We want a pig-shaped remote control car for the online toy range. It's for children of six and up, indoors on tables and floors. Besides being driven, it should follow a hand about 100 mm ahead, back away from obstacles, react to a hand over its back, follow a marker line 4 mm wide and play tunes. It has to pair with the 2.4 GHz remote we already sell. Plan on 200,000 a year.

It should sit in a child's palm and in a small parcel: no more than 105 mm long, 65 wide and 60 high, and under 120 g. I want at least 0.5 m/s on a table, a turn inside a 150 mm circle, and half an hour on a charge. It charges from an ordinary USB-C lead and must not drive while it does. Our returns are mostly crushed toys, hair in the works and wires that have come off. So a hand leaning on its head, 110 N for a moment, must not break it. Nor must a child who holds one wheel and pushes at the tread of another with 10 N. It also has to survive 1 m parcel drops. EN 71-1 and IEC 62115 apply, and the battery must only be reachable with a tool.

It will sell at about 20 dollars, so the car without its remote should leave the factory for 5. We're a plastics moulding shop with a hand assembly line. Our big tools can take one side slide at most, and nobody solders on the line, so whatever needs solder has to arrive done.

**Design reasoning**

**What the brief comes down to**

Three load cases shape the car:
- A hand on the head. The load acts 2 mm behind the front axle line, so each front wheel takes 110 × 36/38 / 2 = 52 N.
- A child's 10 N at a tread with another wheel held. At a 15.25 mm radius that is 152 N mm through the gears.
- Turning on the spot at the 120 g limit.

**1. Turning inside 150 mm: skid steering**

Swivelling front wheels are the obvious alternative. At 25 degrees of lock and a 38 mm wheelbase, the turning radius is 38/tan 25° = 81 mm to the car's middle, so the outer side sweeps a circle of over 210 mm. That misses the target. With one motor for the two wheels of each side, the car spins about its middle and its feet sweep about 100 mm. It takes two motors, no more than a steered car needs. Four motors would add cost and current for nothing.

Skidding has to beat tyre scrub. With friction of 1, each side needs at most 1.18 N × 19/22.1 / 2 = 0.51 N, or 7.7 mN m.

**2. Two motors in a narrow body**

The tyres leave 28 mm inside the gearbox. Two N20 motors on one line, with pinions, need 39.6 mm. Even at the 65 mm width limit there would be only 37.4 mm. So they lie crosswise, one behind the other, at y = ±9.9 mm and above the gear pins. The right drive is the left one turned half round, so both sides share every gear.

**3. Speed, torque and gears a child can push**

A worm would save a stage, but it can't be driven backwards, and children push cars. I use spur gears: 31/8 × 29/9 × 24/8 = 37.5 to 1.

- Speed: the motor turns at 13,600 rpm under 0.22 mN m, the wheel at 363 rpm, and the 30.5 mm tyre runs at 0.58 m/s.
- Torque a side: 0.22 × 37.5 × 0.72 = 5.9 mN m running, and 12.3 at the current limit, against 7.7 for scrub.
- Two 22-tooth idlers carry the drive from the centre pinion to both axles.
- Hand load: 152 N mm / 6 mm = 25 N on teeth 3.2 mm wide of module 0.5. That bends them with 25 / (3.2 × 0.5 × 0.33) = 47 MPa. PA6 yields at about 80 MPa dry but about 45 moist, so the idlers need wider teeth or a stronger nylon. The two fast stages carry far less and use module 0.4.

A 20 mm tyre would put the axle gear's teeth 3.6 mm above the floor, below the 5.8 mm tub floor. The 30.5 mm tyre leaves the belly 4.5 mm up.

**4. A hand on the head**

The wheel overhangs its outer bearing by 7.3 mm. The 2 mm axle sees 52 × 7.3 / 0.785 = 480 MPa, so it is hardened steel; soft wire would bend. It runs in plain 2.2 mm bores, because ball bearings don't fit a 5 dollar car.

The outer bearing pushes the gearbox cover up with 94 N on 2 × 1.5 mm, or 31 MPa on ABS. The two front wheels together try to lift the cover with 188 N. One of its four screws therefore stands 0.9 mm from the front axle line.

The shell stands on four bosses, and each front one gets 40 N. A gusset 1.8 mm thick and about 5.5 mm deep at the wall ties the deck there to the tub: 40 × 5.0 / 9.1 = 22 MPa.

**5. Keeping hair and wires out of the works**

Chassis and cover meet at axle height, so gears and axles drop in from above and the box, closed but for its bores and roof windows, should keep fluff off the teeth. Liners and mudguards on the cover separate the tyres from the leads, boards and cell. The mudguards clear the tyre by 0.75 mm before bearing play.

**6. Seeing hands, walls and lines**

Ultrasonic sensors could find a hand but not a pen line. Infrared pairs do both, provided the line's ink contains carbon black, so one technique serves everywhere:
- Two 5 mm pairs look ahead through windows below the snout, set back about 2 mm.
- One pair looks up from a recess in the back. It is soldered to the main board, so no lead runs to the shell.
- Two 3 mm pairs look down, 9 mm apart. Their lenses clear a centred 4 mm line by 1 mm each side.

Opaque holders, and shrouds in the chassis for the floor pairs, stop emitters shining straight into their neighbours.

**7. Half an hour, and no driving on the lead**

Each motor draws 0.145 A running and the electronics 0.22 A at most, 0.51 A together. A 300 mAh pouch lasts 35 minutes. With both motors held the draw peaks at 0.76 A, so I take the high-rate 1.5 A cell. Each bridge chops at 0.15 V / 0.56 Ω = 0.27 A, which holds a stalled winding to 0.27² × 7.4 = 0.5 W instead of 1.85 W.

The power switch joins the cell to the charger only in its off position, so the car cannot drive while charging. The aerial is a 31 mm wire, a quarter wave at 2.4 GHz.

**Making it, at 200,000 a year**

- Shell: glossy ABS, 1.6 mm wall. Ears, feet and tail are part of it, so they can't come off. Both windows and the snout's seat open forward, so one slide forms them. Ears and feet are cored against sink marks.
- Chassis and cover: ABS, no slides. Split bores make this possible.
- Snout and sensor holders: ABS.
- Wheels: white ABS, with two small slides for the tyre groove. Tyres: TPE.
- Gears: moulded, acetal and PA6 in turn, so that unlike plastics mesh. Gates sit away from thrust faces.
- Stub axles: 23MnB4 wire, headed with a collar, knurled, hardened and nickel plated.
- Boards: FR4, delivered soldered and tested with their leads. The top sensor holder goes to the board maker first, because the soldered lenses hold it down.
- Bought: motors, cell and speaker with their leads already soldered, optics, screws, and 1.5 × 30 mm gear shafts held to ±0.1 mm, because their pockets are 30.2 mm long.

**Putting it together**

1. Screw the floor and front sensors into the chassis and slide in the charge board.
2. Thread the gears on their three pins and lay the pins in, the middle one first.
3. Stretch on the tyres, press axles and gears to their stops, lay in the wheel sets and grease the gears.
4. Press the pinions on the motors. With the cover on its back, drop each motor's plug through its window and snap the motor in.
5. Lower the cover on two pegs and drive four screws.
6. Glue in the speaker, tape in the cell, and screw down the main board.
7. Plug in the leads, the cell's last. The plugs differ in size except the two motors', and each of those reaches only its own socket.
8. Glue the snout to the shell, lower the shell and drive four screws from below.

For service, the same four screws free the shell and expose every plug.

**Check against the brief**

- Size: met, about 91 × 56 × 50 mm against 105 × 65 × 60.
- Mass under 120 g: budgeted at 89 g. My estimate for the full set of pieces is 98 g; to be weighed.
- Speed: 0.58 m/s by calculation at 3.7 V; to be tested with the cell nearly flat.
- Turning circle: met, about 100 mm against 150.
- Half an hour: 35 minutes by calculation; to be tested with an aged cell.
- 110 N on the head: under a centred hand, bearings and gussets hold by calculation, at 31 and 22 MPa against about 40 for ABS. On one ear, 11.5 mm off centre, a wheel takes up to 110 × 33.6/44.2 = 84 N. That puts 50 MPa on the cover's bearing, which must be made longer, and 780 MPa in the axle, which must be hardened to class 10.9. The shell's dome, the wheels and the cover's screws are to be tested.
- 10 N at a tread: not shown, with idler teeth at 47 MPa against about 45 for moist nylon. Once strengthened, they, the 8-tooth centre pinion and the knurled press fits are to be tested. There is no slip clutch, so less than twice that load could strip moist teeth. This stays open: the new teeth must have a reserve, or the drive a clutch.
- USB-C lead: the socket opens through the belly, in a recess that takes the plug's body; charging is to be tested.
- No driving while charging: met by the switch.
- Battery behind a tool: met, four screws.
- 4 mm line: the spacing suits it; tracking is to be tested. Dye inks hardly show at 940 nm, so I have to ask you whether a carbon-black pen may be prescribed; if not, the floor pairs must change to visible light.
- Hand and obstacle sensing, tunes, pairing, hair in the drive, the hold of the plugs, 1 m drops, EN 71-1 and IEC 62115: to be tested.
- One slide on big tools, no soldering on the line: met.
- 5 dollars: not costed; parts, moulding and labour must be priced before tooling. Two motors, plain bores, shared gears and no wheel encoders serve it.

Other trade-offs: without encoders the car may drift off a straight line. Charging at 150 mA takes over two hours. The gearbox is meant to keep out fluff, not water.

design.py (build123d, millimetres) builds the pieces and their assembly, and ends with product, the parts list, where each made piece names the folder of its shop programs. Its other words: bodies: what moves as one, the first standing still; joins: how the copies of a body hold; joints: a tree, each at 0 in the pose drawn; holds_by: the pair that keeps a setting, or hand, or load; couples: gears, screws, belts and cables; rolls: how it runs on the floor; cables: drawn only; order: each copy with the way it comes from, and how far; show: about six seconds of the product at work; along: threaded on before the wire is fixed; yearly: how many are made in a year; spec: the ratings, loads, sizes and flows of such a product; drives: what moves each axis; tolerances: datums, sizes and fits that matter, by piece. Part 1 of 2:

FILE: design.py
"""Pig-shaped infrared-sensing radio car: skid steering, one geared motor for the two wheels of each side."""

import functools
import math

from build123d import *


# The snout points to -y and the pig's left flank to +x; the origin lies on the floor, midway between the wheels.
DRAFT = 1  # outer walls of mouldings
RIB_DRAFT = 0.7  # ribs, bosses and bores
WALL = 1.3  # chassis, cover and wheels
RIB = 1.1
PLAY = 0.2  # running fits in mouldings
LEAD_IN = 0.3

# Wheels and tyres
WHEELBASE = 38
TYRE_D = 30.5
TYRE_W = 11.4
TYRE_SHOULDER = 2.2
TYRE_STRETCH = 0.2  # on the radius; it lifts the tread by 0.15
AXLE_Z = TYRE_D / 2
WHEEL_X = 27.8  # outer face
RIM_D = 25.5
RIM_BAND = 1.9  # flat ring round the petals
BEAD_W = 4  # groove in the rim
BEAD_H = 0.6
DISH = 0.7  # the hub lies this far below the rim
POCKET = 1.3  # depth between the petals
PETALS = 5
PETAL_TURN = 23
PETAL = [(4.2, 19), (8.2, 22), (11.2, 10)]  # one rib of a petal: radius, and angle from the petal's middle
PETAL_RIB = 1
HUB_RING_D = (7, 9)
HUB_CAP_D = (3.6, 5.6)  # the ring is thick enough to fill
HUB_CAP_SINK = 0.3
HUB_GROOVE = 1.5
HUB_RECESS = 1.8
HUB_D = 4.6  # behind the web
HUB_END = 11.2  # behind the face; it runs 0.7 clear of the gearbox, which leaves room for the gate's stub

# Shell. A dome has a height, a reach to the side, the front and the rear, a steepness for each of these,
# a flatness of its crown, and a squareness of its front and rear corners (2 is round)
SHELL_WALL = 1.6
DOME_Z = 9
HEAD_Y = -17
HEAD = dict(height=38.7, reach=(26.3, 27.7, 21.5), steep=(4, 3.7, 2.1), crown=2.7, corner=(4.9, 5))
BACK_Y = 17
BACK = dict(height=41, reach=(26, 36.4, 27.6), steep=(4.4, 2.3, 2.1), crown=2, corner=(5.4, 4))
NECK_Y = -5.2  # step behind the head, at the height of the axles
NECK_LEAN = 1.5
SKIRT_Z = 9.6
REAR_SKIRT_Z = 13.6
ARCH_D = 32.3  # 0.6 is left over a fitted, loaded tyre
EAR_PLAN = [(7.6, -20.4), (7.6, -25), (9.1, -29.6), (11, -32.7), (12.6, -33.8), (14.4, -34.1), (16.3, -33.3), (17.7, -31),
            (19.4, -26.4), (20.3, -21.8), (19.3, -18.3), (15, -17.2), (10.6, -17.5)]  # round the left ear
EAR_ACROSS = (6, 9, 11.5, 13.6, 14.8, 16, 18, 20, 21.5)
EAR_ROWS = {  # its heights at these x, from the upturned tip back over the two lobes and the fold between them
    -35.5: (47.8, 47.2, 46.4, 45.7, 45.2, 44.7, 43.7, 42.5, 41.5),
    -33.3: (47, 46.6, 46, 45.4, 44.9, 44.5, 43.5, 42.3, 41.3),
    -31.4: (45.8, 46.1, 45.7, 44.8, 44.2, 44.1, 43.3, 41.9, 40.6),
    -29: (44.6, 46.7, 47.3, 46.5, 45.7, 45.9, 44.8, 42.3, 40.3),
    -25.5: (44.8, 48.5, 49.4, 48.6, 47.4, 47.6, 46.7, 43.8, 40.8),
    -22: (45.2, 49.3, 50.1, 49.3, 47.9, 48.1, 47.5, 44.8, 41.8),
    -19: (45.2, 48.7, 49.4, 48.7, 47.4, 47.5, 47.1, 44.7, 41.8),
    -16.5: (44, 46.8, 47.5, 47, 46, 45.9, 45.5, 43.4, 41),
}
EAR_Z = (38, 52)  # its upright sides run between these heights
EAR_TAPER = 0.95
EAR_R = 0.9
EAR_CORE_AT = (13.4, -23, 39.2)  # hollow under both lobes
EAR_CORE = dict(height=8, reach=(4.9, 6.4, 3.9), steep=(5, 5, 5), crown=2.4, corner=(2, 2.4))
EAR_CORE_SLOPE = (-0.4, 0.15)
BLEND = 0.5  # where the ears, the feet and the tail meet the body
NECK_R = 0.8  # edge of the step behind the head
FOOT_W = 4.2
FOOT_H = 5.4
FOOT_R = (1.6, 2)  # lower and upper edge
FOOT_CORE = (3, 1.1, 3.6)  # width, and how far it lies inward each way, height
FOOT_CORE_SPAN = (0.2, 0.75)  # of the middle line: it leaves a full wall where the foot joins the skirt, and at the wheel arch
FRONT_FOOT = [(18.7, -43.6), (23.1, -41.9), (25.1, -37.8)]  # its middle line
REAR_FOOT = [(18, 42), (21.6, 40.2), (23.5, 37.4)]
TAIL_AT = (0, 28.3, 43.6)
TAIL = dict(height=5, reach=(3.2, 3.2, 3.2), steep=(3, 3, 3), crown=2, corner=(2, 2))
TAIL_SLOPE = (0, -0.3)
TAIL_WALL = 1.3
WINDOW_D = 6.4
WINDOW_X = (7, 13)
WINDOW_Z = 16.8
RECESS_Y = 11.8
RECESS = (19.4, 12.2)
RECESS_Z = 46.6  # its floor
RECESS_DRAFT = 5
RECESS_R = 0.4  # its rim
TOP_LENS_X = 3.7
TOP_HOLE_D = 8

# Snout
SNOUT = (11.6, 7.8)
SNOUT_CORNER = 2.6
SNOUT_Z = 29.3
SNOUT_SEAT_Y = -42.9
SNOUT_LEAN = 10
SNOUT_H = 3.4
SNOUT_FACE_LEAN = 6
SNOUT_R = 1.2
SNOUT_CORE = 1.2
NOSTRIL = (2.1, 2.8)
NOSTRIL_AT = (2.8, 0.3)
NOSTRIL_DEPTH = 1
NOSTRIL_R = 0.25
PEG_D = 1.8
PEG_L = 1.8

# Gear train of the left side, 37.5 to 1; the right one is the same, turned half round about z
FINE_MODULE = 0.4  # the two fast stages
WHEEL_MODULE = 0.5  # the gears that tie the front wheel to the rear one; they bear a hand's 10 N at a tyre
PRESSURE_ANGLE = 20
BACKLASH = 0.12
TIP_LAND = 0.15
DEDENDUM = 1.4  # in modules; the tips keep 0.09 off the roots with all play taken up
ROOT_ROUND = 0.5  # in modules: height of the round root
MOTOR_PINION = (8, FINE_MODULE, 0.4)  # teeth, module and shift
FIRST_WHEEL = (31, FINE_MODULE, -0.4)
FIRST_PINION = (9, FINE_MODULE, 0.4)
CENTRE_WHEEL = (29, FINE_MODULE, -0.4)
CENTRE_PINION = (8, WHEEL_MODULE, 0.35)
IDLER = (22, WHEEL_MODULE, -0.1)
AXLE_GEAR = (24, WHEEL_MODULE, -0.15)
RATIO = FIRST_WHEEL[0] / MOTOR_PINION[0] * CENTRE_WHEEL[0] / FIRST_PINION[0] * AXLE_GEAR[0] / CENTRE_PINION[0]
IDLER_Y = FINE_MODULE * (FIRST_PINION[0] + CENTRE_WHEEL[0]) / 2
MOTOR_ANGLE = 73  # above the first gear
MOTOR_REACH = FINE_MODULE * (MOTOR_PINION[0] + FIRST_WHEEL[0]) / 2
MOTOR_Y = IDLER_Y + MOTOR_REACH * math.cos(math.radians(MOTOR_ANGLE))
MOTOR_Z = AXLE_Z + MOTOR_REACH * math.sin(math.radians(MOTOR_ANGLE))
PINION_X = (6.75, 9.75)  # faces of each gear, from the inside out
FIRST_X = (6.4, 6.95, 7.95, 10.2)  # hub, wheel, wheel, pinion
CENTRE_X = (8.35, 8.5, 9.9, 13.8)
IDLER_X = (10.3, 10.45, 13.65, 13.8)  # hub, wheel, wheel, hub
AXLE_GEAR_X = (6.4, 10.35, 13.65)  # hub, wheel, wheel
GEAR_HUB_D = 3.8
AXLE_GEAR_HUB_D = 4.2
GEAR_RIM = 1.2  # under the roots
WEB_SINK = (0.5, 0.9)  # of the centre gear and the wide gears; the gate lies down there, off the thrust faces
FIRST_WEB_SINK = 0.2
PIN_D = 1.5
PIN_L = 30
PIN_BAND = 0.1  # plus or minus, on a pin's length, and its room at each end in the chassis
GEAR_BORE = 1.56
AXLE_D = 2
AXLE_X = (4.2, 24.2)
COLLAR_D = 3.4  # the axle gear is pressed home against it, and it takes the wheel's outward thrust
COLLAR_X = (AXLE_GEAR_X[2] - WEB_SINK[1], 13.8)
COLLAR_R = 0.2
AXLE_KNURLS = [(7, 12.2), (17.2, 23.4)]
AXLE_PRESS = 0.05  # under the knurls, which stand 0.05 proud and carry the torque; they are rolled but not drawn
WHEEL_PRESS = 0.03  # less than in the acetal gear, because an ABS hub cracks sooner
PRESS_BAND = 0.035  # plus or minus, on the bores of wheels, axle gears and motor pinions
AXLE_SAG = 0.06  # the bores are offset by this much, so that a loaded axle lies level

# N20 motor
MOTOR_D = 12
MOTOR_FLATS = 10
MOTOR_L = 15
MOTOR_CAP = 2
MOTOR_BOSS = (4, 0.6)
MOTOR_REAR_BOSS = (5, 1)  # its rear bearing, which stands beside the teeth of the other side's idler
MOTOR_SHAFT = (1, 3)
MOTOR_TAB = (4, 2.4, 0.6)  # bent up, away from the gears: from the axis, height, and how far it stands off the end cap
MOTOR_X = 5.95  # front face
MOTOR_FIT = 0.04  # in its seat
MOTOR_FLOAT = 0.1  # to each end stop
MOTOR_PRESS = 0.04  # under the shaft's knurl, which is not drawn
MOTOR_FREE_RPM = 18000
MOTOR_TORQUE = (0.00022, 0.0009)  # N m, running and at stall
MOTOR_AMPS = (0.03, 0.5)  # free and at stall
MOTOR_RPM = MOTOR_FREE_RPM * (1 - MOTOR_TORQUE[0] / MOTOR_TORQUE[1])
SENSE_OHMS = 0.56  # each bridge chops at 0.15 V across this, so that a held motor takes 0.27 A and 0.6 W, and stays under 70 C
LIMIT_AMPS = 0.15 / SENSE_OHMS
LIMIT_TORQUE = MOTOR_TORQUE[1] * (LIMIT_AMPS - MOTOR_AMPS[0]) / (MOTOR_AMPS[1] - MOTOR_AMPS[0])
EFFICIENCY = 0.72

# Chassis and gearbox cover, which meet at the height of the axles
BELLY_Z = 4.5
FLOOR_Z = BELLY_Z + WALL
BOX_X = 15.3
TUB_Y = (-35, 42.2)
TUB_R = (2.2, 5)
BELLY_R = (1.5, 0.5)  # outside and inside
BOX_Y = 27
END_WALL = 1  # of the gearbox, round the axle gears
NOTCH = (8.8, -23.2)  # the gearbox's front steps back over the floor sensors
FLANGE_X = 15.9
FLANGE_Y = 23
FLANGE_T = 1.9
BEARING_X = (5.1, 6.2)  # inner bearing walls
GEAR_LEAD = 0.4  # lead-in of the side walls and the thrust ribs
SEAT_LEAD = 0.25  # lead-in of the shafts' seats, the inner walls and the motors' stops
CRADLE_X = 2.9
CRADLE_Y = 17.5
CRADLE_Z = MOTOR_Z - 2.5  # the chassis's half of each cradle ends here, and the cover's just above
FINGER = (2.2, 1, 0.4)  # holds a motor in the cover until it is fitted: width, thickness and catch
DECK_Z = 13  # top of the front deck
DECK_GAP = 0.3
BAY_Z = 6.5  # above this the front bay's walls are thickened out to the flanges
DECK_PAD = (11, 2.6)  # from this x outward the decks are this thick, under the shell's bosses
ARCH_Y = (WHEELBASE + ARCH_D) / 2 + 0.2
WING = (23.9, 5.4)  # between the wheels: reach and width
GUSSET = (2.3, 7.3, 3.2, 1.8)  # under the front deck: tip and root from the screw, depth at the tip, thickness
COVER_SCREW_X = 18.5
END_SCREW_Y = (NOTCH[1] + WALL + 2, BOX_Y - WALL - 2)  # they draw the cover down beside the axles
WELL_D = 4.4
COVER_PEG = (22, 1.8, 4.5)  # x, diameter and height: it guides the cover before the motors reach the gears
ROOF_Z = 29.4
STOP_Z = MOTOR_Z + MOTOR_REAR_BOSS[0] / 2 + 0.3  # lower edge of the motors' end stops
STOP_W = 3
LEAD_WINDOW = (-13.6, -11.4, 5.5)  # in the roof, over each motor's terminals: x, x and half its length
PLUG_WINDOW = (-8.8, 1, 7.6)  # its wide end, through which the plug passes: x, y and y
LINER_X = (14.3, 15.5)  # wheel wells: the wall between the tyres and the leads, the boards and the cell
WHEEL_WELLS = [(-32.4, -3.8), (3.8, 34.2)]  # from y to y
MUDGUARD_T = 1
MUDGUARD_Z = 23.2  # its lower ends
MUDGUARD_PLAN = [(21.4, -33), (22.4, -27), (22.4, -10), (21.8, -8), (22.2, 8), (22, 22), (20.6, 35)]  # its outer edge follows the shell
RAIL = (14, 15, -20, 26)  # the main board lies on it, and it shuts the gap under the board: x, x, y and y
BRIDGE = (38.6, 23.3)  # rear end and top of the arms over the charge board
LUG = (10.3, 35)  # on each arm, over the board's corner: x and y; the leads are laid in between the two
GUARD_Y = (33.8, 34.7)  # wall behind the cell
GUARD_TOP = (10.4, 18)  # half width and top of its middle, which keeps the lamps' leads off the pouch
SLOT_X = 12.5

# Tapping screws in cored bosses
SCREW_D = 2
SHORT_SCREW = 5
LONG_SCREW = 6
SHELL_SCREW = 8
PILOT_D = 1.6
CLEAR_D = 2.3
BOSS_D = 4.2
SHELL_BOSSES = [(19.9, -38, DECK_Z), (17.6, 37.6, AXLE_Z)]  # front and rear, on each side
SHELL_BOSS = (4, 0.5, 24)  # diameter, draft and reach; it is cored right up to the shell's wall
DEEP_PILOT = 11.7

# Infrared parts: lens diameter, flange diameter, height over all
LENS_5 = (5, 5, 8.6)  # rimless, which leaves room for a wall between the two of a pair
LENS_3 = (3, 3.8, 5.2)
LENS_FLANGE = 1
LENS_PLAY = 0.3
LEAD_PITCH = 2.54
LEAD_W = 0.5
FRONT_LENS_Y = -42.4  # tips
TOP_LENS_Z = 48
FLOOR_LENS_Z = 4.8
FLOOR_Y = -28.7
FLOOR_LENSES = (9, 4.6)  # between the pairs, and within a pair
FRONT_BOARD_Y = FRONT_LENS_Y + LENS_5[2]
FLOOR_BOARD_Z = FLOOR_LENS_Z + LENS_3[2]
TUBE_D = 7.6
TOP_HOLDER_D = 7.5
TOP_HOLDER_WEB = 2.4  # between its tubes
TOP_HOLDER_FOOT = (5.2, 3.4)  # outside and inside
TUBE_END = 8.1  # from the front board
HOLDER_T = 1.2
HOLDER_GAP = 1  # over the front board's tracks and solder
BARRIER = (2.4, 5.2)  # keeps an emitter's light from its neighbour in that gap
HOLDER_SCREW = 4.9  # the upright screw, from the front board
HOLDER_BLOCK = (4.2, 2.8, 7.2)  # round it: width, top, end

# Two 3 mm lamps look out through the rear skirt: red while the cell charges, green for power, pairing and mode
LAMP_X = 8.4
LAMP_Z = 15.8
LAMP_RISE = 1.8  # off the charge board

# Boards, each in its own frame
BOARD_T = 1
BOARD_R = 1
BOARD_HOLE = 2.2
LEAD_HOLE = 0.9
WIRE_HOLE = 0.7
WIRE_PITCH = 1.4
CLIPPED = 1  # leads stand this far out of a board
FRONT_BOARD = (15.6, -3.4, 10.3)  # half width, lower and upper edge
FRONT_SCREWS = [(-3.4, 6.4), (3.4, 6.4)]
FRONT_LENSES = [(side * x, 0) for side in (1, -1) for x in WINDOW_X]
FRONT_PADS = [(-13.6, 3.5 + k * WIRE_PITCH) for k in range(5)]
TOP_LENSES = [(TOP_LENS_X, 0), (-TOP_LENS_X, 0)]
TOP_SEATS = [(x, RECESS_Y + y) for x, y in TOP_LENSES]  # on the main board
FLOOR_BOARD = [(13.3, -4.6, 1.3), (8.4, -4.6, 5.1)]  # bar and tab: half width, front and rear edge
FLOOR_SCREWS = [(-10.6, -1.65), (10.6, -1.65)]
FLOOR_SEATS = [(side * FLOOR_LENSES[0] / 2, way * FLOOR_LENSES[1] / 2) for side in (1, -1) for way in (-1, 1)]
FLOOR_PADS = [(0, -1.8 + k * WIRE_PITCH) for k in range(5)]
CHARGE_BOARD = (26.6, BRIDGE[1] - WALL - FLOOR_Z - 0.3)
CHARGE_Y = 35.9
CHARGE_PADS = [(-11.4, 10.6 + k * WIRE_PITCH) for k in range(4)]
LAMPS = [(side * LAMP_X, LAMP_Z - FLOOR_Z) for side in (1, -1)]  # charge, status
USB_AT = (5.5, 2.3)
SWITCH_AT = (-5.8, 3.4)
MAIN_BOARD = (16, -20, 26.5)
MAIN_Z = 32.5
TOP_RISE = TOP_LENS_Z - LENS_5[2] - MAIN_Z - BOARD_T  # of the top lenses off the main board
MAIN_NOTCH = (11, 4)  # for the motor leads: its floor, and its width
MAIN_SCREWS = [(0, 0), (0, END_SCREW_Y[1])]
AERIAL_PAD = (-12.8, -10.5)
CELL_SOCKET_AT = (-7.5, 22.6)
SOCKETS = {  # ways, x, y and turn of each JST SH header; only the motors' are alike, and each motor's lead reaches its own alone
    "charge": (4, 11.3, 22.6, 180), "left motor": (2, -12.4, 16.2, 180), "right motor": (2, 6.6, -10.7, 90),
    "speaker": (3, -2.5, -17.2, 0), "front": (5, -11.4, -17.2, 0), "floor": (6, 10.9, -17.2, 0),
}
WAYS = sorted({row[0] for row in SOCKETS.values()})

# Bought electric parts
SOCKET = (2, 2.9, 4.25)  # JST SH: width beyond its ways, depth, height
SOCKET_PITCH = 1
SOCKET_WELL = (0.8, 1.7, 3)
PLUG_HEAD = 1
PLUG_GRIP = 0.04
CELL_SOCKET = (5.9, 4.5, 6)  # JST PH, 2 ways
CELL_SOCKET_WELL = (4.9, 3.4, 4.8)
CELL_SOCKET_PINS = [(-1, 0.55), (1, 0.55)]
CELL_SOCKET_HOLE = 0.75
CELL_PLUG_HEAD = 2
CELL_PADS = [(CELL_SOCKET_AT[0] + x, CELL_SOCKET_AT[1] + y) for x, y in CELL_SOCKET_PINS]
USB = (8.94, 3.16, 6.8)  # USB type C receptacle: width, height, length
USB_Y = CHARGE_Y + BOARD_T + USB[1] / 2
USB_MOUTH = (8.34, 2.56, 6.2)
USB_LEGS = [(side * 4.32, y) for side in (1, -1) for y in (-0.8, 3)]
USB_RECESS = (13, 7, 0.3)  # in the belly, for a type C plug's 12.35 x 6.5 body
USB_SLOT = (0.6, 1.2)  # in the board, for each leg
SWITCH = (8.5, 3.5, 3.7)  # SS12D00, lying on its side
SWITCH_LEVER = (2, 1.5, 4)
SWITCH_TRAVEL = 2
SWITCH_PITCH = 2.5
SWITCH_BEND = 3.2  # from the body's middle to where its pins turn down
SWITCH_PINS = [(SWITCH_AT[0] + k * SWITCH_PITCH, SWITCH_AT[1] + SWITCH_BEND) for k in (-1, 0, 1)]
CELL = (20, 6, 27)  # 602030 pouch, standing
CELL_BOARD = (18.5, 3.6, 4.5)
TAPE = (18, 0.3, 10)
TAPE_Z = 22
CELL_Y = BOX_Y + 0.18 + CELL[1] / 2  # 0.6 is left behind it for swelling
SPEAKER_D = 20
SPEAKER_H = 4
SPEAKER_RIM = (1.6, 0.5)
SPEAKER_TRAY = (14.6, 2)
SPEAKER_CUP = 10
SPEAKER_TERMINALS = (1, -6.2, -3.1)
SPEAKER_Y = -28.5
SPEAKER_Z = ROOF_Z + 0.8
SOUND_SLOTS = [(-5.4, 8), (-2.7, 10.5), (0, 11.4), (2.7, 10.5), (5.4, 8)]  # x and length
SOUND_SLOT_W = 1.6
POWER_WIRE = 0.8
SIGNAL_WIRE = 0.6

LOW = (Align.CENTER, Align.CENTER, Align.MIN)
HIGH = (Align.CENTER, Align.CENTER, Align.MAX)
SIDES = (1, -1)


# ---------------------------------------------------------------- features that several pieces share

def tan(angle):
    return math.tan(math.radians(angle))


def polar(radius, angle):
    return radius * math.cos(math.radians(angle)), radius * math.sin(math.radians(angle))


def outline(*points):
    with BuildSketch() as shape:
        with BuildLine():
            Polyline(*points, close=True)
        make_face()
    face = shape.face()
    return face if face.normal_at().Z > 0 else -face


def span(x0, x1, y0, y1):
    return outline((x0, y0), (x1, y0), (x1, y1), (x0, y1))


def turned(points):
    """A solid of revolution about z from its half section."""
    with BuildPart() as body:
        with BuildSketch(Plane.XZ):
            add(outline(*points))
        revolve(axis=Axis.Z)
    return body.part


def post(x, y, z, height, d=BOSS_D):
    """A drafted boss whose free end is at z; its root lies `height` below (above, if negative)."""
    return Pos(x, y, z) * turned([(0, 0), (d / 2, 0), (d / 2 + abs(height) * tan(RIB_DRAFT), -height), (0, -height)])


def pilot_hole(depth):
    """A drafted pilot hole with its lead-in, from z = 0 down."""
    hole = PILOT_D / 2
    return turned([(0, 0), (hole + LEAD_IN, 0), (hole, -LEAD_IN), (hole - depth * tan(RIB_DRAFT), -depth), (0, -depth)])


def fin(x0, x1, y0, y1, z, height, draft=RIB_DRAFT, lead=0):
    """A drafted rib whose free edge, at z, has these sizes and is bevelled by `lead`; its root lies `height` below (above, if negative)."""
    edge = [(z, -2 * lead), (z - math.copysign(2 * lead, height), 0)] if lead else [(z, 0)]
    with BuildPart() as rib:
        for level, more in edge + [(z - height, 2 * abs(height) * tan(draft))]:
            with BuildSketch(Plane.XY.offset(level)):
                with Locations(((x0 + x1) / 2, (y0 + y1) / 2)):
                    Rectangle(abs(x1 - x0) + more, abs(y1 - y0) + more)
        loft(ruled=True)
    return rib.part


def both_sides(shape):
    """A feature of the left drive, and the same for the right one."""
    return [shape, shape.rotate(Axis.Z, 180)]


def mirrored(shape):
    return [shape, shape.mirror(Plane.YZ)]


def oval(half, front, rear, corner, count=40):
    """Points round a full oval; corner is its squareness at the front and at the rear."""
    points = []
    for k in range(count):
        c, s = polar(1, 90 + 360 * k / count)
        n = corner[s > 0]
        r = (abs(c) ** n + abs(s) ** n) ** (-1 / n)
        points.append((half * r * c, (rear if s > 0 else front) * r * s))
    return points


def loop(points):
    """The face inside a smooth closed curve."""
    return Face(Wire([Edge.make_spline(points, periodic=True, parameters=list(range(len(points) + 1)))]))


def dome_outline(z, height, reach, steep, crown, corner, wall=0):
    """A dome's outline at z above its base, or that of the room a wall further in."""
    u = z / (height - wall)
    sizes = [(size - wall - tan(DRAFT) * z) * (1 - u**n) ** (1 / crown) for size, n in zip(reach, steep)]
    return oval(*sizes, [2 + (n - 2) * (1 - u**3) for n in corner])


def dome(form, wall=0, slope=(0, 0), levels=13, latitude=86.5):
    """Lofts a dome on z = 0, up to this latitude; with a slope its sections tilt while its sides stay upright."""
    sections = []
    for k in range(levels):
        c, s = polar(1, latitude * k / (levels - 1))
        z = (form["height"] - wall) * s / (c ** form["crown"] + s ** form["crown"]) ** (1 / form["crown"])
        sections.append(loop([(x, y, z + slope[0] * x + slope[1] * y) for x, y in dome_outline(z, wall=wall, **form)]))
    with BuildPart() as body:
        loft(sections)
    return body.part


# ---------------------------------------------------------------- shell and snout

def ear():
    middle = Vector(*(sum(v) / len(EAR_PLAN) for v in zip(*EAR_PLAN)))
    sides = [loop([middle + (Vector(point) - middle) * size + Vector(0, 0, z) for point in EAR_PLAN]) for z, size in zip(EAR_Z, (1.01, EAR_TAPER))]
    rows = []
    for y, heights in EAR_ROWS.items():
        top = [(x, y, z) for x, z in zip(EAR_ACROSS, heights)]
        base = Wire.make_polygon([top[-1], (EAR_ACROSS[-1], y, EAR_Z[0] - 1), (EAR_ACROSS[0], y, EAR_Z[0] - 1), top[0]], close=False)
        rows.append(Face(Wire([Edge.make_spline(top, parameters=list(EAR_ACROSS)), *base.edges()])))
    with BuildPart() as body:
        loft(sides, ruled=True)
        loft(rows, mode=Mode.INTERSECT)
        fillet(body.faces().sort_by(Axis.Z)[-1].edges(), EAR_R)
    return body.part


def neck_plane(shift=0):
    return Plane((0, NECK_Y + shift, AXLE_Z), x_dir=(1, 0, 0), z_dir=(0, 1, tan(NECK_LEAN)))


def head_and_back(wall=0):
    with BuildPart() as head:
        add(Pos(0, HEAD_Y, DOME_Z) * dome(HEAD, wall))
        split(bisect_by=neck_plane(-wall), keep=Keep.BOTTOM)
    with BuildPart() as back:
        add(Pos(0, BACK_Y, DOME_Z) * dome(BACK, wall, latitude=88))  # its pole lies within the recess
        split(bisect_by=neck_plane(-wall - 1), keep=Keep.TOP)
    return head.part, back.part


def foot(line, z):
    with BuildPart() as bump:
        with BuildSketch(Plane.XY.offset(z)):
            with BuildLine():
                middle = ThreePointArc(*line)
            SlotArc(middle, FOOT_W)
        extrude(amount=FOOT_H)
        fillet(bump.edges().group_by(Axis.Z)[0], FOOT_R[0])
        fillet(bump.edges().group_by(Axis.Z)[-1], FOOT_R[1])
    return bump.part


def foot_core(line, z):
    width, inward, height = FOOT_CORE
    with BuildPart() as hollow:
        with BuildSketch(Plane.XY.offset(z)):
            with BuildLine():
                middle = ThreePointArc(*[(x - inward, y - math.copysign(inward, y)) for x, y in line])
            SlotArc(middle.edge().trim(*FOOT_CORE_SPAN), width)
        extrude(amount=height, taper=DRAFT)
    return hollow.part


@functools.cache
def shell_skin():
    """The outside of the shell, solid, with its blends."""
    head, back = head_and_back()
    with BuildPart() as skin:
        add(head)
        fillet(skin.faces().filter_by(GeomType.PLANE).sort_by(Axis.Y)[-1].edges().filter_by(GeomType.BSPLINE), NECK_R)
        add(back)
        for bumps in (mirrored(ear()), mirrored(foot(FRONT_FOOT, SKIRT_Z)), mirrored(foot(REAR_FOOT, REAR_SKIRT_Z)), Pos(TAIL_AT) * dome(TAIL, slope=TAIL_SLOPE, levels=7)):
            add(bumps)
            fillet(skin.edges(Select.NEW), BLEND)
        add(recess_body(RECESS_Z), mode=Mode.SUBTRACT)
        fillet(skin.edges(Select.NEW), RECESS_R)
    return skin.part


def under_skirt(front_z, rear_z, reach=70):
    """All that lies in the wheel arches and the lamps' notches, and below these heights."""
    r, foot_r = ARCH_D / 2, ARCH_D / 2 + AXLE_Z * tan(DRAFT)
    with BuildPart() as under:
        with BuildSketch(Plane.YZ):
            add(outline((-reach, -10), (reach, -10), (reach, rear_z), (WHEELBASE / 2, rear_z), (WHEELBASE / 2, front_z), (-reach, front_z)))
            for y in (-WHEELBASE / 2, WHEELBASE / 2):
                with BuildLine():
                    ThreePointArc((y - r, AXLE_Z), (y, AXLE_Z + r), (y + r, AXLE_Z))
                    Polyline((y + r, AXLE_Z), (y + foot_r, 0), (y - foot_r, 0), (y - r, AXLE_Z))
                make_face()
        extrude(amount=reach, both=True)
        with BuildSketch(Plane.XZ.offset(-CHARGE_Y)):  # notches for the lamps
            r, foot_r = (LENS_3[0] + LENS_PLAY) / 2, (LENS_3[0] + LENS_PLAY) / 2 + LAMP_Z * tan(DRAFT)
            for x in (-LAMP_X, LAMP_X):
                with BuildLine():
                    ThreePointArc((x - r, LAMP_Z), (x, LAMP_Z + r), (x + r, LAMP_Z))
                    Polyline((x + r, LAMP_Z), (x + foot_r, 0), (x - foot_r, 0), (x - r, LAMP_Z))
                make_face()
        extrude(amount=CHARGE_Y - reach)
    return under.part


SNOUT_PLACE = Plane((0, SNOUT_SEAT_Y, SNOUT_Z), x_dir=(1, 0, 0), z_dir=(0, -1, 0))
SNOUT_BACK = Plane((0, 0, 0), x_dir=(1, 0, 0), z_dir=(0, tan(SNOUT_LEAN), 1))  # its leaning seat, in its own frame
PEGS = [(side * NOSTRIL_AT[0], NOSTRIL_AT[1]) for side in SIDES]


def snout_body(end, grow=0, draft=2):
    """The snout's oval from its seat to `end`."""
    sections = []
    for z in (-2, end):
        half, high = (size / 2 + grow - z * tan(draft) for size in SNOUT)
        sections.append(loop([(x, y, z) for x, y in oval(half, high, high, (SNOUT_CORNER, SNOUT_CORNER), 24)]))
    with BuildPart() as body:
        loft(sections, ruled=True)
        split(bisect_by=SNOUT_BACK, keep=Keep.TOP)
    return body.part


@functools.cache
def face_openings(reach=4):
    """The two sensor windows, and the snout's seat with its peg holes."""
    with BuildPart() as openings:
        with BuildSketch(Plane.XZ.offset(-SNOUT_SEAT_Y - 1.5)):
            with Locations(*[(x, WINDOW_Z) for x, _ in FRONT_LENSES]):
                Circle(WINDOW_D / 2)
        extrude(amount=reach + 1.5)
        add(SNOUT_PLACE * snout_body(reach, grow=0.15, draft=-DRAFT))
        with BuildSketch(SNOUT_PLACE.offset(1)):
            with Locations(*PEGS):
                Circle((PEG_D + PLAY) / 2)
        extrude(amount=-3.5)
    return openings.part


def recess_body(z, grow=0):
    with BuildPart() as body:
        for level in (z, z + 6):
            more = grow + (level - RECESS_Z - 2) * tan(RECESS_DRAFT)
            with BuildSketch(Plane((0, RECESS_Y, level))):
                Ellipse(RECESS[0] / 2 + more, RECESS[1] / 2 + more)
        loft(ruled=True)
    return body.part


def top_opening():
    """The twin hole in the floor of the recess."""
    with BuildPart() as opening:
        with BuildSketch(Plane((0, RECESS_Y, RECESS_Z))):
            with Locations(*TOP_LENSES):
                Circle(TOP_HOLE_D / 2)
        extrude(amount=-WALL)
    return opening.part


def shell_boss():
    """A tube from its free end at z = 0 upward"""
    d, draft, reach = SHELL_BOSS
    hole, lean = PILOT_D / 2, reach * tan(draft)
    return turned([(hole + LEAD_IN, 0), (d / 2, 0), (d / 2 + lean, reach), (hole - lean, reach), (hole, LEAD_IN)])


@functools.cache
def shell_room():
    """The hollow of the shell, less its bosses"""
    with BuildPart() as room:
        add(list(head_and_back(SHELL_WALL)))
        add(mirrored(Pos(EAR_CORE_AT) * dome(EAR_CORE, slope=EAR_CORE_SLOPE, levels=9)))
        add(mirrored(foot_core(FRONT_FOOT, SKIRT_Z)) + mirrored(foot_core(REAR_FOOT, REAR_SKIRT_Z)))
        add(Pos(TAIL_AT) * Pos(0, 0, TAIL_WALL - SHELL_WALL) * dome(TAIL, TAIL_WALL, TAIL_SLOPE, levels=7))
        add(recess_body(RECESS_Z - WALL, WALL), mode=Mode.SUBTRACT)
        for x, y, z in SHELL_BOSSES:
            tie = Pos(x, y) * Rot(0, 0, math.copysign(45, y)) * fin(PILOT_D, 6, -RIB / 2, RIB / 2, z + 0.5, -22)
            add(mirrored(Pos(x, y, z) * shell_boss() + tie), mode=Mode.SUBTRACT)
    return room.part


def make_shell():
    with BuildPart() as shell:
        add(shell_skin())
        add(shell_room(), mode=Mode.SUBTRACT)
        add(under_skirt(SKIRT_Z, REAR_SKIRT_Z), mode=Mode.SUBTRACT)
        add(face_openings(), mode=Mode.SUBTRACT)
        add(top_opening(), mode=Mode.SUBTRACT)
    return shell.part


def make_snout():
    with BuildPart() as snout:
        add(snout_body(SNOUT_H + 1))
        split(bisect_by=Plane((0, 0, SNOUT_H), z_dir=(0, tan(SNOUT_FACE_LEAN), 1)), keep=Keep.BOTTOM)
        fillet(snout.faces().sort_by(Axis.Z)[-1].edges(), SNOUT_R)
        with BuildSketch(Plane.XY.offset(SNOUT_H - NOSTRIL_DEPTH)):
            with Locations(*PEGS):
                Ellipse(NOSTRIL[0] / 2, NOSTRIL[1] / 2)
        extrude(amount=2 * NOSTRIL_DEPTH, mode=Mode.SUBTRACT)
        fillet(snout.edges(Select.NEW), NOSTRIL_R)
        with BuildSketch(Plane.XY.offset(SNOUT_CORE)):  # cored from behind
            RectangleRounded(SNOUT[0] - 2 * RIB, SNOUT[1] - 2 * RIB, 2.4)
        extrude(amount=-3, mode=Mode.SUBTRACT)
        with Locations(*PEGS):
            add(turned([(0, SNOUT_CORE), (PEG_D / 2, SNOUT_CORE), (PEG_D / 2, LEAD_IN - PEG_L), (PEG_D / 2 - LEAD_IN, -PEG_L), (0, -PEG_L)]))
    return snout.part


# ---------------------------------------------------------------- wheels

def petal():
    """Two bent ribs, one each side of the x axis."""
    line = [Vector(*polar(r, a)) for r, a in PETAL]
    with BuildSketch() as ribs:
        for a, b in zip(line, line[1:]):
            with Locations((a + b) / 2):
                SlotCenterToCenter((b - a).length, PETAL_RIB, rotation=math.degrees(math.atan2((b - a).Y, (b - a).X)))
        mirror(about=Plane.XZ)
    return ribs.sketch


def bead(radius):
    """The barrel's line over the tyre groove, from the outer face inward."""
    outer, inner = (BEAD_W - TYRE_W) / 2, -(BEAD_W + TYRE_W) / 2
    return [(radius, outer + BEAD_H), (radius - BEAD_H, outer), (radius - BEAD_H, inner), (radius, inner - BEAD_H)]


def make_wheel():
    rim, band = RIM_D / 2, RIM_D / 2 - RIM_BAND
    ring, cap = [d / 2 for d in HUB_RING_D], [d / 2 for d in HUB_CAP_D]
    bore, bore_end = (AXLE_D - WHEEL_PRESS) / 2, AXLE_X[1] - WHEEL_X
    floor, web, ease = DISH + POCKET, DISH + POCKET + WALL, 0.1
    with BuildPart() as petals:
        with BuildSketch():
            with PolarLocations(0, PETALS):
                add(petal())
        extrude(amount=-web)
        add(turned([(ring[1] - 0.4, -DISH), (ring[1], -DISH), (band, -ease), (rim - 1, -ease), (rim - 1, -floor), (ring[1] - 0.4, -floor - 0.5)]), mode=Mode.INTERSECT)
    with BuildPart() as wheel:
        add(turned([
            (0, -HUB_RECESS), (cap[0] - ease, -HUB_RECESS), (cap[0], -HUB_CAP_SINK), (cap[1] - ease, -HUB_CAP_SINK), (cap[1], -HUB_GROOVE),  # hollow cap
            (ring[0] - ease, -HUB_GROOVE), (ring[0], -DISH), (ring[1], -DISH), (ring[1] + ease, -floor),  # hub ring
            (band - ease, -POCKET - ease), (band, 0), (rim - LEAD_IN, 0), (rim, -LEAD_IN),  # dished web and rim band
            *bead(rim), (rim, LEAD_IN - TYRE_W), (rim - LEAD_IN, -TYRE_W), (band + ease, -TYRE_W), (band - ease, DISH - web),  # barrel
            (HUB_D / 2 + HUB_END * tan(DRAFT), -web), (HUB_D / 2, -HUB_END),  # hub
            (bore + LEAD_IN, -HUB_END), (bore, LEAD_IN - HUB_END), (bore, bore_end), (0, bore_end),
        ]))
        add(petals.part)
    return wheel.part


def make_tyre():
    seat, face = RIM_D / 2 - TYRE_STRETCH, -0.1
    with BuildPart() as tyre:
        with BuildSketch(Plane.XZ) as section:
            add(outline((seat, -TYRE_W), (TYRE_D / 2, -TYRE_W), (TYRE_D / 2, face), (seat, face), *bead(seat)))
            fillet(section.vertices().group_by(Axis.X)[-1], TYRE_SHOULDER)
        revolve(axis=Axis.Z)
    return tyre.part


def axle_profile():
    """Half section of the headed axle, from its inner end."""
    r, collar, length = AXLE_D / 2, COLLAR_D / 2, AXLE_X[1] - AXLE_X[0]
    seat, thrust = (x - AXLE_X[0] for x in COLLAR_X)
    return [(0, 0), (r - LEAD_IN, 0), (r, LEAD_IN), (r, seat - COLLAR_R), (r + COLLAR_R, seat), (collar - COLLAR_R, seat), (collar, seat + COLLAR_R),
            (collar, thrust - COLLAR_R), (collar - COLLAR_R, thrust), (r, thrust), (r, length - LEAD_IN), (r - LEAD_IN, length), (0, length)]


def make_stub_axle():
    with BuildPart() as axle:
        add(turned(axle_profile()))
    return axle.part


# ---------------------------------------------------------------- gears

def root_radius(count, module, shift):
    return module * (count / 2 + shift - DEDENDUM)


def teeth(count, module, shift):
    """An involute spur gear with round roots and a tooth on +x; each flank is an arc through three points of the involute."""
    pitch, alpha, root = module * count / 2, math.radians(PRESSURE_ANGLE), root_radius(count, module, shift)
    base, foot, tip = pitch * math.cos(alpha), root + ROOT_ROUND * module, pitch + module * (shift + 1)
    thick = module * (math.pi / 2 + 2 * shift * math.tan(alpha)) - BACKLASH / 2

    def half(r):
        roll = math.acos(min(base / r, 1))
        return math.degrees(thick / (2 * pitch) + math.tan(alpha) - alpha - math.tan(roll) + roll)

    while 2 * tip * math.radians(half(tip)) < TIP_LAND:
        tip -= 0.01
    start = max(base, foot)
    flank = [start, start + 0.45 * (tip - start), tip]
    edges = []
    for k in range(count):
        a, b = 360 * k / count, 360 * (k + 1) / count
        rise, fall = [polar(r, a - half(r)) for r in flank], [polar(r, a + half(r)) for r in flank[::-1]]
        gap = [polar(start, a + half(start)), polar(root, (a + b) / 2), polar(start, b - half(start))]
        if start - foot > 0.05:  # the flanks run on straight below the base circle
            gap[0], gap[2] = polar(foot, a + half(start)), polar(foot, b - half(start))
            edges += [Edge.make_line(fall[-1], gap[0]), Edge.make_line(gap[2], polar(start, b - half(start)))]
        edges += [Edge.make_three_point_arc(*rise), Edge.make_line(rise[-1], fall[0]), Edge.make_three_point_arc(*fall), Edge.make_three_point_arc(*gap)]
    return Face(Wire(edges))


def web_radii(gear, hub_d):
    return hub_d / 2, root_radius(*gear) - GEAR_RIM


def web_recess(gear, hub_d, face, depth):
    """The hollow between hub and rim, from the wheel's face at this z to `depth` above it (below, if negative)."""
    (hub, rim), ease = web_radii(gear, hub_d), 0.15
    return turned([(hub, face), (rim, face), (rim - ease, face + depth), (hub + ease * bool(hub), face + depth)])


def bore_of(d, length, lead_in=0.15):
    r = d / 2
    return turned([(0, 0), (r + lead_in, 0), (r, lead_in), (r, length - lead_in), (r + lead_in, length), (0, length)])


def compound_gear(wheel, pinion, faces, sink):
    _, wheel_from, wheel_to, end = (x - faces[0] for x in faces)
    with BuildPart() as gear:
        Cylinder(GEAR_HUB_D / 2, wheel_from, align=LOW)
        with BuildSketch(Plane.XY.offset(wheel_from)):
            add(teeth(*wheel))
        extrude(amount=wheel_to - wheel_from)
        with BuildSketch(Plane.XY.offset(wheel_to)):
            add(teeth(*pinion))
        extrude(amount=end - wheel_to)
        add(web_recess(wheel, GEAR_HUB_D, wheel_from, sink), mode=Mode.SUBTRACT)
        add(bore_of(GEAR_BORE, end), mode=Mode.SUBTRACT)
    return gear.part


def make_first_gear():
    return compound_gear(FIRST_WHEEL, FIRST_PINION, FIRST_X, FIRST_WEB_SINK)


def make_centre_gear():
    return compound_gear(CENTRE_WHEEL, CENTRE_PINION, CENTRE_X, WEB_SINK[0])


def make_idler():
    _, wheel_from, wheel_to, end = (x - IDLER_X[0] for x in IDLER_X)
    with BuildPart() as gear:
        Cylinder(GEAR_HUB_D / 2, end, align=LOW)
        with BuildSketch(Plane.XY.offset(wheel_from)):
            add(teeth(*IDLER))
        extrude(amount=wheel_to - wheel_from)
        add([web_recess(IDLER, GEAR_HUB_D, wheel_from, WEB_SINK[1]), web_recess(IDLER, GEAR_HUB_D, wheel_to, -WEB_SINK[1])], mode=Mode.SUBTRACT)
        add(bore_of(GEAR_BORE, end), mode=Mode.SUBTRACT)
    return gear.part


def make_axle_gear():
    """The axle's collar seats on the floor of the outer hollow."""
    _, wheel_from, wheel_to = (x - AXLE_GEAR_X[0] for x in AXLE_GEAR_X)
    with BuildPart() as gear:
        Cone(AXLE_GEAR_HUB_D / 2 - wheel_from * tan(DRAFT), AXLE_GEAR_HUB_D / 2, wheel_from, align=LOW)
        with BuildSketch(Plane.XY.offset(wheel_from)):
            add(teeth(*AXLE_GEAR))
        extrude(amount=wheel_to - wheel_from)
        add([web_recess(AXLE_GEAR, AXLE_GEAR_HUB_D, wheel_from, WEB_SINK[1]), web_recess(AXLE_GEAR, 0, wheel_to, -WEB_SINK[1])], mode=Mode.SUBTRACT)
        add(bore_of(AXLE_D - AXLE_PRESS, wheel_to - WEB_SINK[1], LEAD_IN), mode=Mode.SUBTRACT)
    return gear.part


def make_motor_pinion():
    """It is pressed on until the shaft's end meets the floor of its blind bore."""
    r, depth, lead_in = (MOTOR_SHAFT[0] - MOTOR_PRESS) / 2, MOTOR_X + MOTOR_SHAFT[1] - PINION_X[0], 0.15
    with BuildPart() as gear:
        with BuildSketch():
            add(teeth(*MOTOR_PINION))
        extrude(amount=PINION_X[1] - PINION_X[0])
        add(turned([(0, 0), (r + lead_in, 0), (r, lead_in), (r, depth), (0, depth)]), mode=Mode.SUBTRACT)
    return gear.part


# ---------------------------------------------------------------- chassis and gearbox cover

def motor_outline(grow=0):
    with BuildSketch() as shape:
        Circle(MOTOR_D / 2 + grow)
        Rectangle(2 * MOTOR_D, MOTOR_FLATS + 2 * grow, mode=Mode.INTERSECT)
    return shape.sketch


def motor_seats():
    with BuildPart() as seats:
        with BuildSketch(Plane.YZ):
            with Locations((MOTOR_Y, MOTOR_Z), (-MOTOR_Y, MOTOR_Z)):
                add(motor_outline(MOTOR_FIT))
        extrude(amount=CRADLE_X + RIB, both=True)
    return seats.part


def seat_mouth(x0, x1, y, r):
    """Flares a split seat of radius r toward the joint of the chassis and the cover."""
    with BuildPart() as mouth:
        for rise, half, more in ((-0.64 * r, 0.72 * r, -0.05), (0, r + SEAT_LEAD, SEAT_LEAD), (0.64 * r, 0.72 * r, -0.05)):
            with BuildSketch(Plane.XY.offset(AXLE_Z + rise)):
                add(span(x0 - more, x1 + more, y - half, y + half))
        loft(ruled=True)
    return mouth.part


def shaft_seats(pin_end):
    """Bores for the stub axles and seats for the gear pins; the chassis and the cover each have a half, and the chassis's stops the pins' ends."""
    axle_r, pin_r, axles, pins = (AXLE_D + PLAY) / 2, PIN_D / 2 + 0.02, (-WHEELBASE / 2, WHEELBASE / 2), (-IDLER_Y, 0, IDLER_Y)
    with BuildPart() as seats:
        for x0, x1, z in ((BEARING_X[0] - 0.5, BEARING_X[1] + 1, AXLE_Z + AXLE_SAG), (BOX_X - WALL - 1, FLANGE_X + 1, AXLE_Z - AXLE_SAG)):
            with BuildSketch(Plane.YZ.offset(x0)):
                with Locations(*[(y, z) for y in axles]):
                    Circle(axle_r)
            extrude(amount=x1 - x0)
            add([seat_mouth(x0, x1, y, axle_r) for y in axles])
        mirror(about=Plane.YZ)
        with BuildSketch(Plane.YZ):
            with Locations(*[(y, AXLE_Z) for y in pins]):
                Circle(pin_r)
        extrude(amount=pin_end, both=True)
        add([seat_mouth(-pin_end, pin_end, y, pin_r) for y in pins])
    return seats.part


def wall_lead_ins():
    """Bevels the side walls' inner edges, in the chassis and in the cover, where the gears come in."""
    face = BOX_X - WALL
    with BuildPart() as bevel:
        with BuildSketch(Plane.XZ):
            add(outline((face + GEAR_LEAD, AXLE_Z), (face - 0.1, AXLE_Z + 2 * GEAR_LEAD + 0.2), (face - 0.1, AXLE_Z - 2 * GEAR_LEAD - 0.2)))
        extrude(amount=BOX_Y - WALL - PLAY, both=True)
    return mirrored(bevel.part)


def thrust_rib(y, end):
    """Under a gear pin: its round nose, bevelled on top, meets a gear's hub at x = end."""
    top, start = AXLE_Z - PIN_D / 2 - 0.02, BEARING_X[0] + 0.2
    with BuildPart() as rib:
        for z, nose, grow in ((top, end - GEAR_LEAD, 0), (top - GEAR_LEAD, end, 0.01), (FLOOR_Z, end, 2 * (top - FLOOR_Z) * tan(RIB_DRAFT))):
            with BuildSketch(Plane(((start + nose) / 2, y, z))):
                SlotOverall(nose - start + grow, RIB + grow)
        loft(ruled=True)
    return rib.part


def tub(inset, z, radius):
    with BuildPart() as body:
        with BuildSketch(Plane.XY.offset(AXLE_Z)) as plan:
            add(span(inset - BOX_X, BOX_X - inset, TUB_Y[0] + inset, TUB_Y[1] - inset))
            fillet(plan.vertices().group_by(Axis.Y)[0], TUB_R[0] - inset)
            fillet(plan.vertices().group_by(Axis.Y)[-1], TUB_R[1] - inset)
        extrude(amount=z - AXLE_Z, taper=DRAFT)
        fillet(body.edges().group_by(Axis.Z)[0], radius)
    return body.part


def deck(form, y, z, keep):
    """A plate that fills the shell's skirt at height z, within the outline `keep`."""
    with BuildPart() as plate:
        with BuildSketch(Plane.XY.offset(z)) as plan:
            add(loop([(px, py + y, 0) for px, py in dome_outline(z - DOME_Z, wall=SHELL_WALL + DECK_GAP, **form)]))
            add(keep, mode=Mode.INTERSECT)
        extrude(amount=-WALL)
        with BuildSketch(Plane.XY.offset(z)):
            add(plan.sketch_local)
            Rectangle(2 * DECK_PAD[0], 4 * WHEELBASE, mode=Mode.SUBTRACT)
        extrude(amount=-DECK_PAD[1])
    return plate.part


@functools.cache
def chassis_room():
    """The hollow of the chassis with the holes through its floor."""
    lever_y = CHARGE_Y + BOARD_T + SWITCH[2] / 2
    with BuildPart() as room:
        add(tub(WALL, FLOOR_Z, BELLY_R[1]))
        with BuildSketch(Plane.XY.offset(FLOOR_Z)):
            with Locations((-USB_AT[0], USB_Y)):
                RectangleRounded(USB[0] + 0.6, USB[1] + 0.6, 1.5)
            with Locations((-SWITCH_AT[0], lever_y)):
                RectangleRounded(SWITCH_LEVER[0] + SWITCH_TRAVEL + 1, SWITCH_LEVER[1] + 1, 0.5)
            with Locations(*[(x, FLOOR_Y + y) for x, y in FLOOR_SEATS]):
                Circle((LENS_3[0] + LENS_PLAY) / 2)
        extrude(amount=-WALL)
    return room.part


def screw_wells():
    """Through the belly, up to the seats of the gearbox's two end screws."""
    depth = AXLE_Z - WALL - BELLY_Z
    with BuildPart() as wells:
        with Locations(*[(0, y, BELLY_Z) for y in END_SCREW_Y]):
            Cone(WELL_D / 2 + depth * tan(RIB_DRAFT), WELL_D / 2, depth, align=LOW)
    return wells.part


def deck_gusset():
    """From the tub's front corner to the head of the shell's front screw."""
    (x, y, z), (tip, root, depth, thick) = SHELL_BOSSES[0], GUSSET
    tall = z - FLOOR_Z
    with BuildPart() as gusset:
        add(fin(tip, root, -thick / 2, thick / 2, -tall, -tall))
        split(bisect_by=Plane((tip, 0, -depth), z_dir=(0.85, 0, 1)), keep=Keep.TOP)
    toward = math.degrees(math.atan2(TUB_Y[0] + 0.8 - y, BOX_X - 0.8 - x))
    return Pos(x, y, z) * Rot(0, 0, toward) * gusset.part

def make_chassis():
    tall, inner = AXLE_Z - FLOOR_Z, BOX_X - WALL / 2
    shroud_z, lens_r, well = FLOOR_BOARD_Z - LENS_FLANGE - PLAY, (LENS_3[0] + LENS_PLAY) / 2, WELL_D / 2 + RIB
    cheek = SWITCH_AT[1] + SWITCH[1] / 2
    with BuildPart() as cradle:
        add(fin(CRADLE_X - RIB / 2, CRADLE_X + RIB / 2, -CRADLE_Y, CRADLE_Y, CRADLE_Z, CRADLE_Z - FLOOR_Z))
        add(motor_seats(), mode=Mode.SUBTRACT)
        add([fin(0, 2 * CRADLE_X, y - 1, y + 1, AXLE_Z - 1, -9, DRAFT) for y in (-IDLER_Y, 0, IDLER_Y)], mode=Mode.SUBTRACT)  # the pins drop through
    with BuildPart() as chassis:
        add(tub(0, BELLY_Z, BELLY_R[0]))
        add(mirrored(fin(BOX_X - 1, FLANGE_X - 0.15, TUB_Y[0] - 0.5, 0.5 - FLANGE_Y, BAY_Z, BAY_Z - AXLE_Z)))
        with BuildSketch(Plane.XY.offset(DECK_Z)):  # the front is lower, under the sensor board
            add(span(-2 * BOX_X, 2 * BOX_X, TUB_Y[0] - 1, WHEEL_WELLS[0][0]))
        extrude(amount=AXLE_Z - DECK_Z, mode=Mode.SUBTRACT)
        # decks, bearing flanges, and wings with the cover's screw bosses and pegs
        add(deck(HEAD, HEAD_Y, DECK_Z, span(-30, 30, -50, -ARCH_Y) + span(-BOX_X + 0.5, BOX_X - 0.5, -50, TUB_Y[0] + TUB_R[0])))
        add(mirrored(deck_gusset()))
        add(deck(BACK, BACK_Y, AXLE_Z, span(-30, 30, ARCH_Y, 50)))
        with BuildSketch(Plane.XY.offset(AXLE_Z)):
            Rectangle(2 * FLANGE_X, 2 * FLANGE_Y)
        extrude(amount=-FLANGE_T)
        with BuildSketch(Plane.XY.offset(AXLE_Z)):
            RectangleRounded(2 * WING[0], WING[1], 1)
        extrude(amount=-WALL)
        add(mirrored(post(COVER_SCREW_X, 0, AXLE_Z - LONG_SCREW, WALL - LONG_SCREW)))
        add(mirrored(Pos(COVER_SCREW_X, 0, AXLE_Z) * pilot_hole(LONG_SCREW - 0.8)), mode=Mode.SUBTRACT)
        peg, high = COVER_PEG[1] / 2, COVER_PEG[2]
        add(mirrored(Pos(COVER_PEG[0], 0, AXLE_Z) * turned([(0, 0), (peg, 0), (peg - high * tan(RIB_DRAFT), high - 2 * GEAR_LEAD), (peg - GEAR_LEAD, high), (0, high)])))
        add(chassis_room(), mode=Mode.SUBTRACT)
        add(wall_lead_ins(), mode=Mode.SUBTRACT)
        with BuildSketch(Plane.XZ.offset(-CHARGE_Y)):  # the lamps lie in the rear wall
            with Locations((-LAMP_X, LAMP_Z), (LAMP_X, LAMP_Z)):
                Circle((LENS_3[0] + LENS_PLAY) / 2)
        extrude(amount=CHARGE_Y - TUB_Y[1] - 1, mode=Mode.SUBTRACT)
        with BuildSketch(Plane((-USB_AT[0], USB_Y, BELLY_Z))):
            RectangleRounded(*USB_RECESS[:2], 1.5)
        extrude(amount=USB_RECESS[2], mode=Mode.SUBTRACT)
        # gear wells
        add(fin(-inner, inner, BOX_Y - END_WALL, BOX_Y, AXLE_Z, tall))
        add(fin(-NOTCH[0], NOTCH[0], NOTCH[1], NOTCH[1] + END_WALL, AXLE_Z, tall))
        add(mirrored(fin(NOTCH[0], NOTCH[0] + END_WALL, -BOX_Y, NOTCH[1] + END_WALL, AXLE_Z, tall)))
        add(mirrored(fin(NOTCH[0], inner, -BOX_Y, END_WALL - BOX_Y, AXLE_Z, tall)))
        add(mirrored(fin(*BEARING_X, NOTCH[1] + END_WALL / 2, BOX_Y - END_WALL / 2, AXLE_Z, tall, lead=SEAT_LEAD)))
        add(mirrored(cradle.part))
        add(both_sides(thrust_rib(0, CENTRE_X[0] - PLAY)) + both_sides(thrust_rib(-IDLER_Y, IDLER_X[0] - PLAY)))
        for y in END_SCREW_Y:
            add(fin(-well, well, y - math.copysign(well, y), y + math.copysign(BOSS_D / 2 + 0.5, y), AXLE_Z, tall))
        add(screw_wells(), mode=Mode.SUBTRACT)
        add(shaft_seats(PIN_L / 2 + PIN_BAND), mode=Mode.SUBTRACT)
        # shrouds and bosses of the floor sensors
        add(mirrored(fin(FLOOR_LENSES[0] / 2 - lens_r - 1, FLOOR_LENSES[0] / 2 + lens_r + 1, TUB_Y[0] + WALL / 2, NOTCH[1] + WALL / 2, shroud_z, shroud_z - FLOOR_Z)))
        with Locations(*[(x, FLOOR_Y + y, FLOOR_Z) for x, y in FLOOR_SEATS]):
            Cone(lens_r, lens_r + 0.06, shroud_z - FLOOR_Z, align=LOW, mode=Mode.SUBTRACT)
        for x, y in FLOOR_SCREWS:
            add(post(x, FLOOR_Y + y, FLOOR_BOARD_Z, FLOOR_BOARD_Z - FLOOR_Z))
            add(Pos(x, FLOOR_Y + y, FLOOR_BOARD_Z) * pilot_hole(SHORT_SCREW - BOARD_T + 0.5), mode=Mode.SUBTRACT)
        # ribs that keep the front holder square
        add(mirrored(fin(HOLDER_BLOCK[0] / 2 + 0.1, HOLDER_BLOCK[0] / 2 + RIB, FRONT_BOARD_Y - HOLDER_BLOCK[2], FRONT_BOARD_Y - 2.6, DECK_Z + 1, 1)))
        # pocket for the cell, and slots for the charge board
        with BuildPart(mode=Mode.PRIVATE) as guard:
            add(fin(-inner, inner, *GUARD_Y, GUARD_TOP[1], GUARD_TOP[1] - FLOOR_Z))
            add(mirrored(fin(GUARD_TOP[0], 2 * BOX_X, BOX_Y, CHARGE_Y, AXLE_Z, AXLE_Z - GUARD_TOP[1])), mode=Mode.SUBTRACT)
        add(guard.part)
        add(mirrored(fin(CELL[0] / 2 + 0.5, CELL[0] / 2 + 0.5 + RIB, BOX_Y - 0.5, GUARD_Y[0] + 0.5, AXLE_Z, tall)))
        add(mirrored(fin(SLOT_X, inner, GUARD_Y[0] + 0.5, CHARGE_Y - PLAY, AXLE_Z, tall)))
        add(mirrored(fin(SLOT_X, inner - 0.3, CHARGE_Y + BOARD_T + PLAY, CHARGE_Y + BOARD_T + PLAY + RIB, AXLE_Z, tall)))
        for side in SIDES:  # cheeks that take a finger's push off the switch's pins
            x = side * (SWITCH[0] / 2 + PLAY) - SWITCH_AT[0]
            add(fin(x, x + side * WALL, CHARGE_Y + BOARD_T + 0.4, TUB_Y[1] - WALL + 0.2, FLOOR_Z + cheek, cheek))
        seats = [(0, FRONT_BOARD_Y - HOLDER_SCREW, DECK_Z)] + [(0, y, AXLE_Z) for y in END_SCREW_Y]
        for x, y, z in seats + [(side * x, y, z) for x, y, z in SHELL_BOSSES for side in SIDES]:
            with Locations((x, y, z)):
                Cylinder(CLEAR_D / 2, DECK_PAD[1], align=HIGH, mode=Mode.SUBTRACT)
    return chassis.part


def gearbox(inset, z, draft=DRAFT):
    with BuildPart() as body:
        for level in (AXLE_Z, z):
            lean = (level - AXLE_Z) * tan(draft)
            less = inset * END_WALL / WALL + lean
            x, y, notch_x, notch_y = BOX_X - inset - lean, BOX_Y - less, NOTCH[0] + less, NOTCH[1] + less
            with BuildSketch(Plane.XY.offset(level)):
                add(outline((x, y), (-x, y), (-x, -y), (-notch_x, -y), (-notch_x, notch_y), (notch_x, notch_y), (notch_x, -y), (x, -y)))
        loft(ruled=True)
    return body.part


def speaker_shelf(z0, z1, d=SPEAKER_D + 2 * WALL, draft=0):
    """A disc on the speaker's axis, d across at its top."""
    return Pos(0, SPEAKER_Y) * turned([(0, z0), (d / 2 + (z1 - z0) * tan(draft), z0), (d / 2, z1), (0, z1)])


def under_shelf():
    """The room under the speaker's seat, which the mould opens downward."""
    return speaker_shelf(AXLE_Z, ROOF_Z - WALL, draft=3)


@functools.cache
def bridge(inset=0):
    """The low rear end of the cover, whose arms flank the cell and hold the charge board down; with an inset, the room under it."""
    with BuildPart() as body:
        with BuildSketch(Plane.XY.offset(AXLE_Z)):
            add(span(inset - BOX_X, BOX_X - inset, BOX_Y - WALL / 2, BRIDGE[0] + inset))
        extrude(amount=BRIDGE[1] - inset - AXLE_Z, taper=DRAFT)
    return body.part


def well_outline():
    """The liners and mudguards, seen from the side."""
    r = ARCH_D / 2 + MUDGUARD_T
    with BuildSketch() as wells:
        with GridLocations(WHEELBASE, 1, 2, 1), Locations((0, AXLE_Z)):
            Circle(r)
        lean = r * tan(DRAFT)
        add(Sketch([outline((y0, AXLE_Z), (y1, AXLE_Z), (y1 - lean, AXLE_Z + r + 1), (y0 + lean, AXLE_Z + r + 1)) for y0, y1 in WHEEL_WELLS]), mode=Mode.INTERSECT)
    return wells.sketch


def tyre_room(grow=0):
    """What the mudguards leave free, seen from the side."""
    with BuildSketch() as room:
        with GridLocations(WHEELBASE, 1, 2, 1), Locations((0, AXLE_Z)):
            Circle(ARCH_D / 2 + grow)
        add(span(-WHEELBASE, WHEELBASE, 0, MUDGUARD_Z + grow))
    return room.sketch


def under_mudguards(reach):
    """The room of the tyres, which the mould opens downward."""
    with BuildPart() as room:
        with BuildSketch(Plane.YZ.offset(BOX_X - WALL / 4)):
            add(well_outline() & tyre_room(0.1))
        extrude(amount=reach)
    return mirrored(room.part)


def wheel_wells():
    """A liner inboard of each tyre, and a mudguard from it out to the shell."""
    top = MAIN_Z + 1
    lean = (top - AXLE_Z) * tan(RIB_DRAFT)
    with BuildPart() as wells:
        with BuildSketch(Plane.YZ):
            add(well_outline())
        extrude(amount=WHEEL_X)
        with BuildSketch():
            add(outline(*MUDGUARD_PLAN, (0, MUDGUARD_PLAN[-1][1]), (0, MUDGUARD_PLAN[0][1])))
        extrude(amount=top, mode=Mode.INTERSECT)
        with BuildSketch(Plane.XZ):
            add(outline((0, AXLE_Z), (LINER_X[0], AXLE_Z), (LINER_X[0] + lean, top), (0, top)))
        extrude(amount=WHEELBASE, both=True, mode=Mode.SUBTRACT)
        with BuildPart(mode=Mode.SUBTRACT):
            with BuildSketch(Plane.YZ):
                add(tyre_room())
            extrude(amount=WHEEL_X)
            split(bisect_by=Plane((LINER_X[1], 0, AXLE_Z), z_dir=(1, 0, -tan(RIB_DRAFT))), keep=Keep.TOP)
    return mirrored(wells.part)


def barb_point():
    """The y and z at which a finger's barb meets its motor."""
    r, reach = MOTOR_D / 2 + MOTOR_FIT, MOTOR_D / 2 - FINGER[2]
    return MOTOR_Y - reach, MOTOR_Z - math.sqrt(r**2 - reach**2)


def barb_windows():
    """Through the roof and down the face of each finger, to the top of its barb."""
    (y, z), face, half = barb_point(), MOTOR_Y - MOTOR_D / 2 - MOTOR_FIT, FINGER[0] / 2 + 0.1
    with BuildPart() as window:
        add(fin(-half, half, face, face + 1.5, z, z - ROOF_Z))
        split(bisect_by=Plane((0, y, z), z_dir=(0, 2, 1)), keep=Keep.TOP)
    return both_sides(window.part)
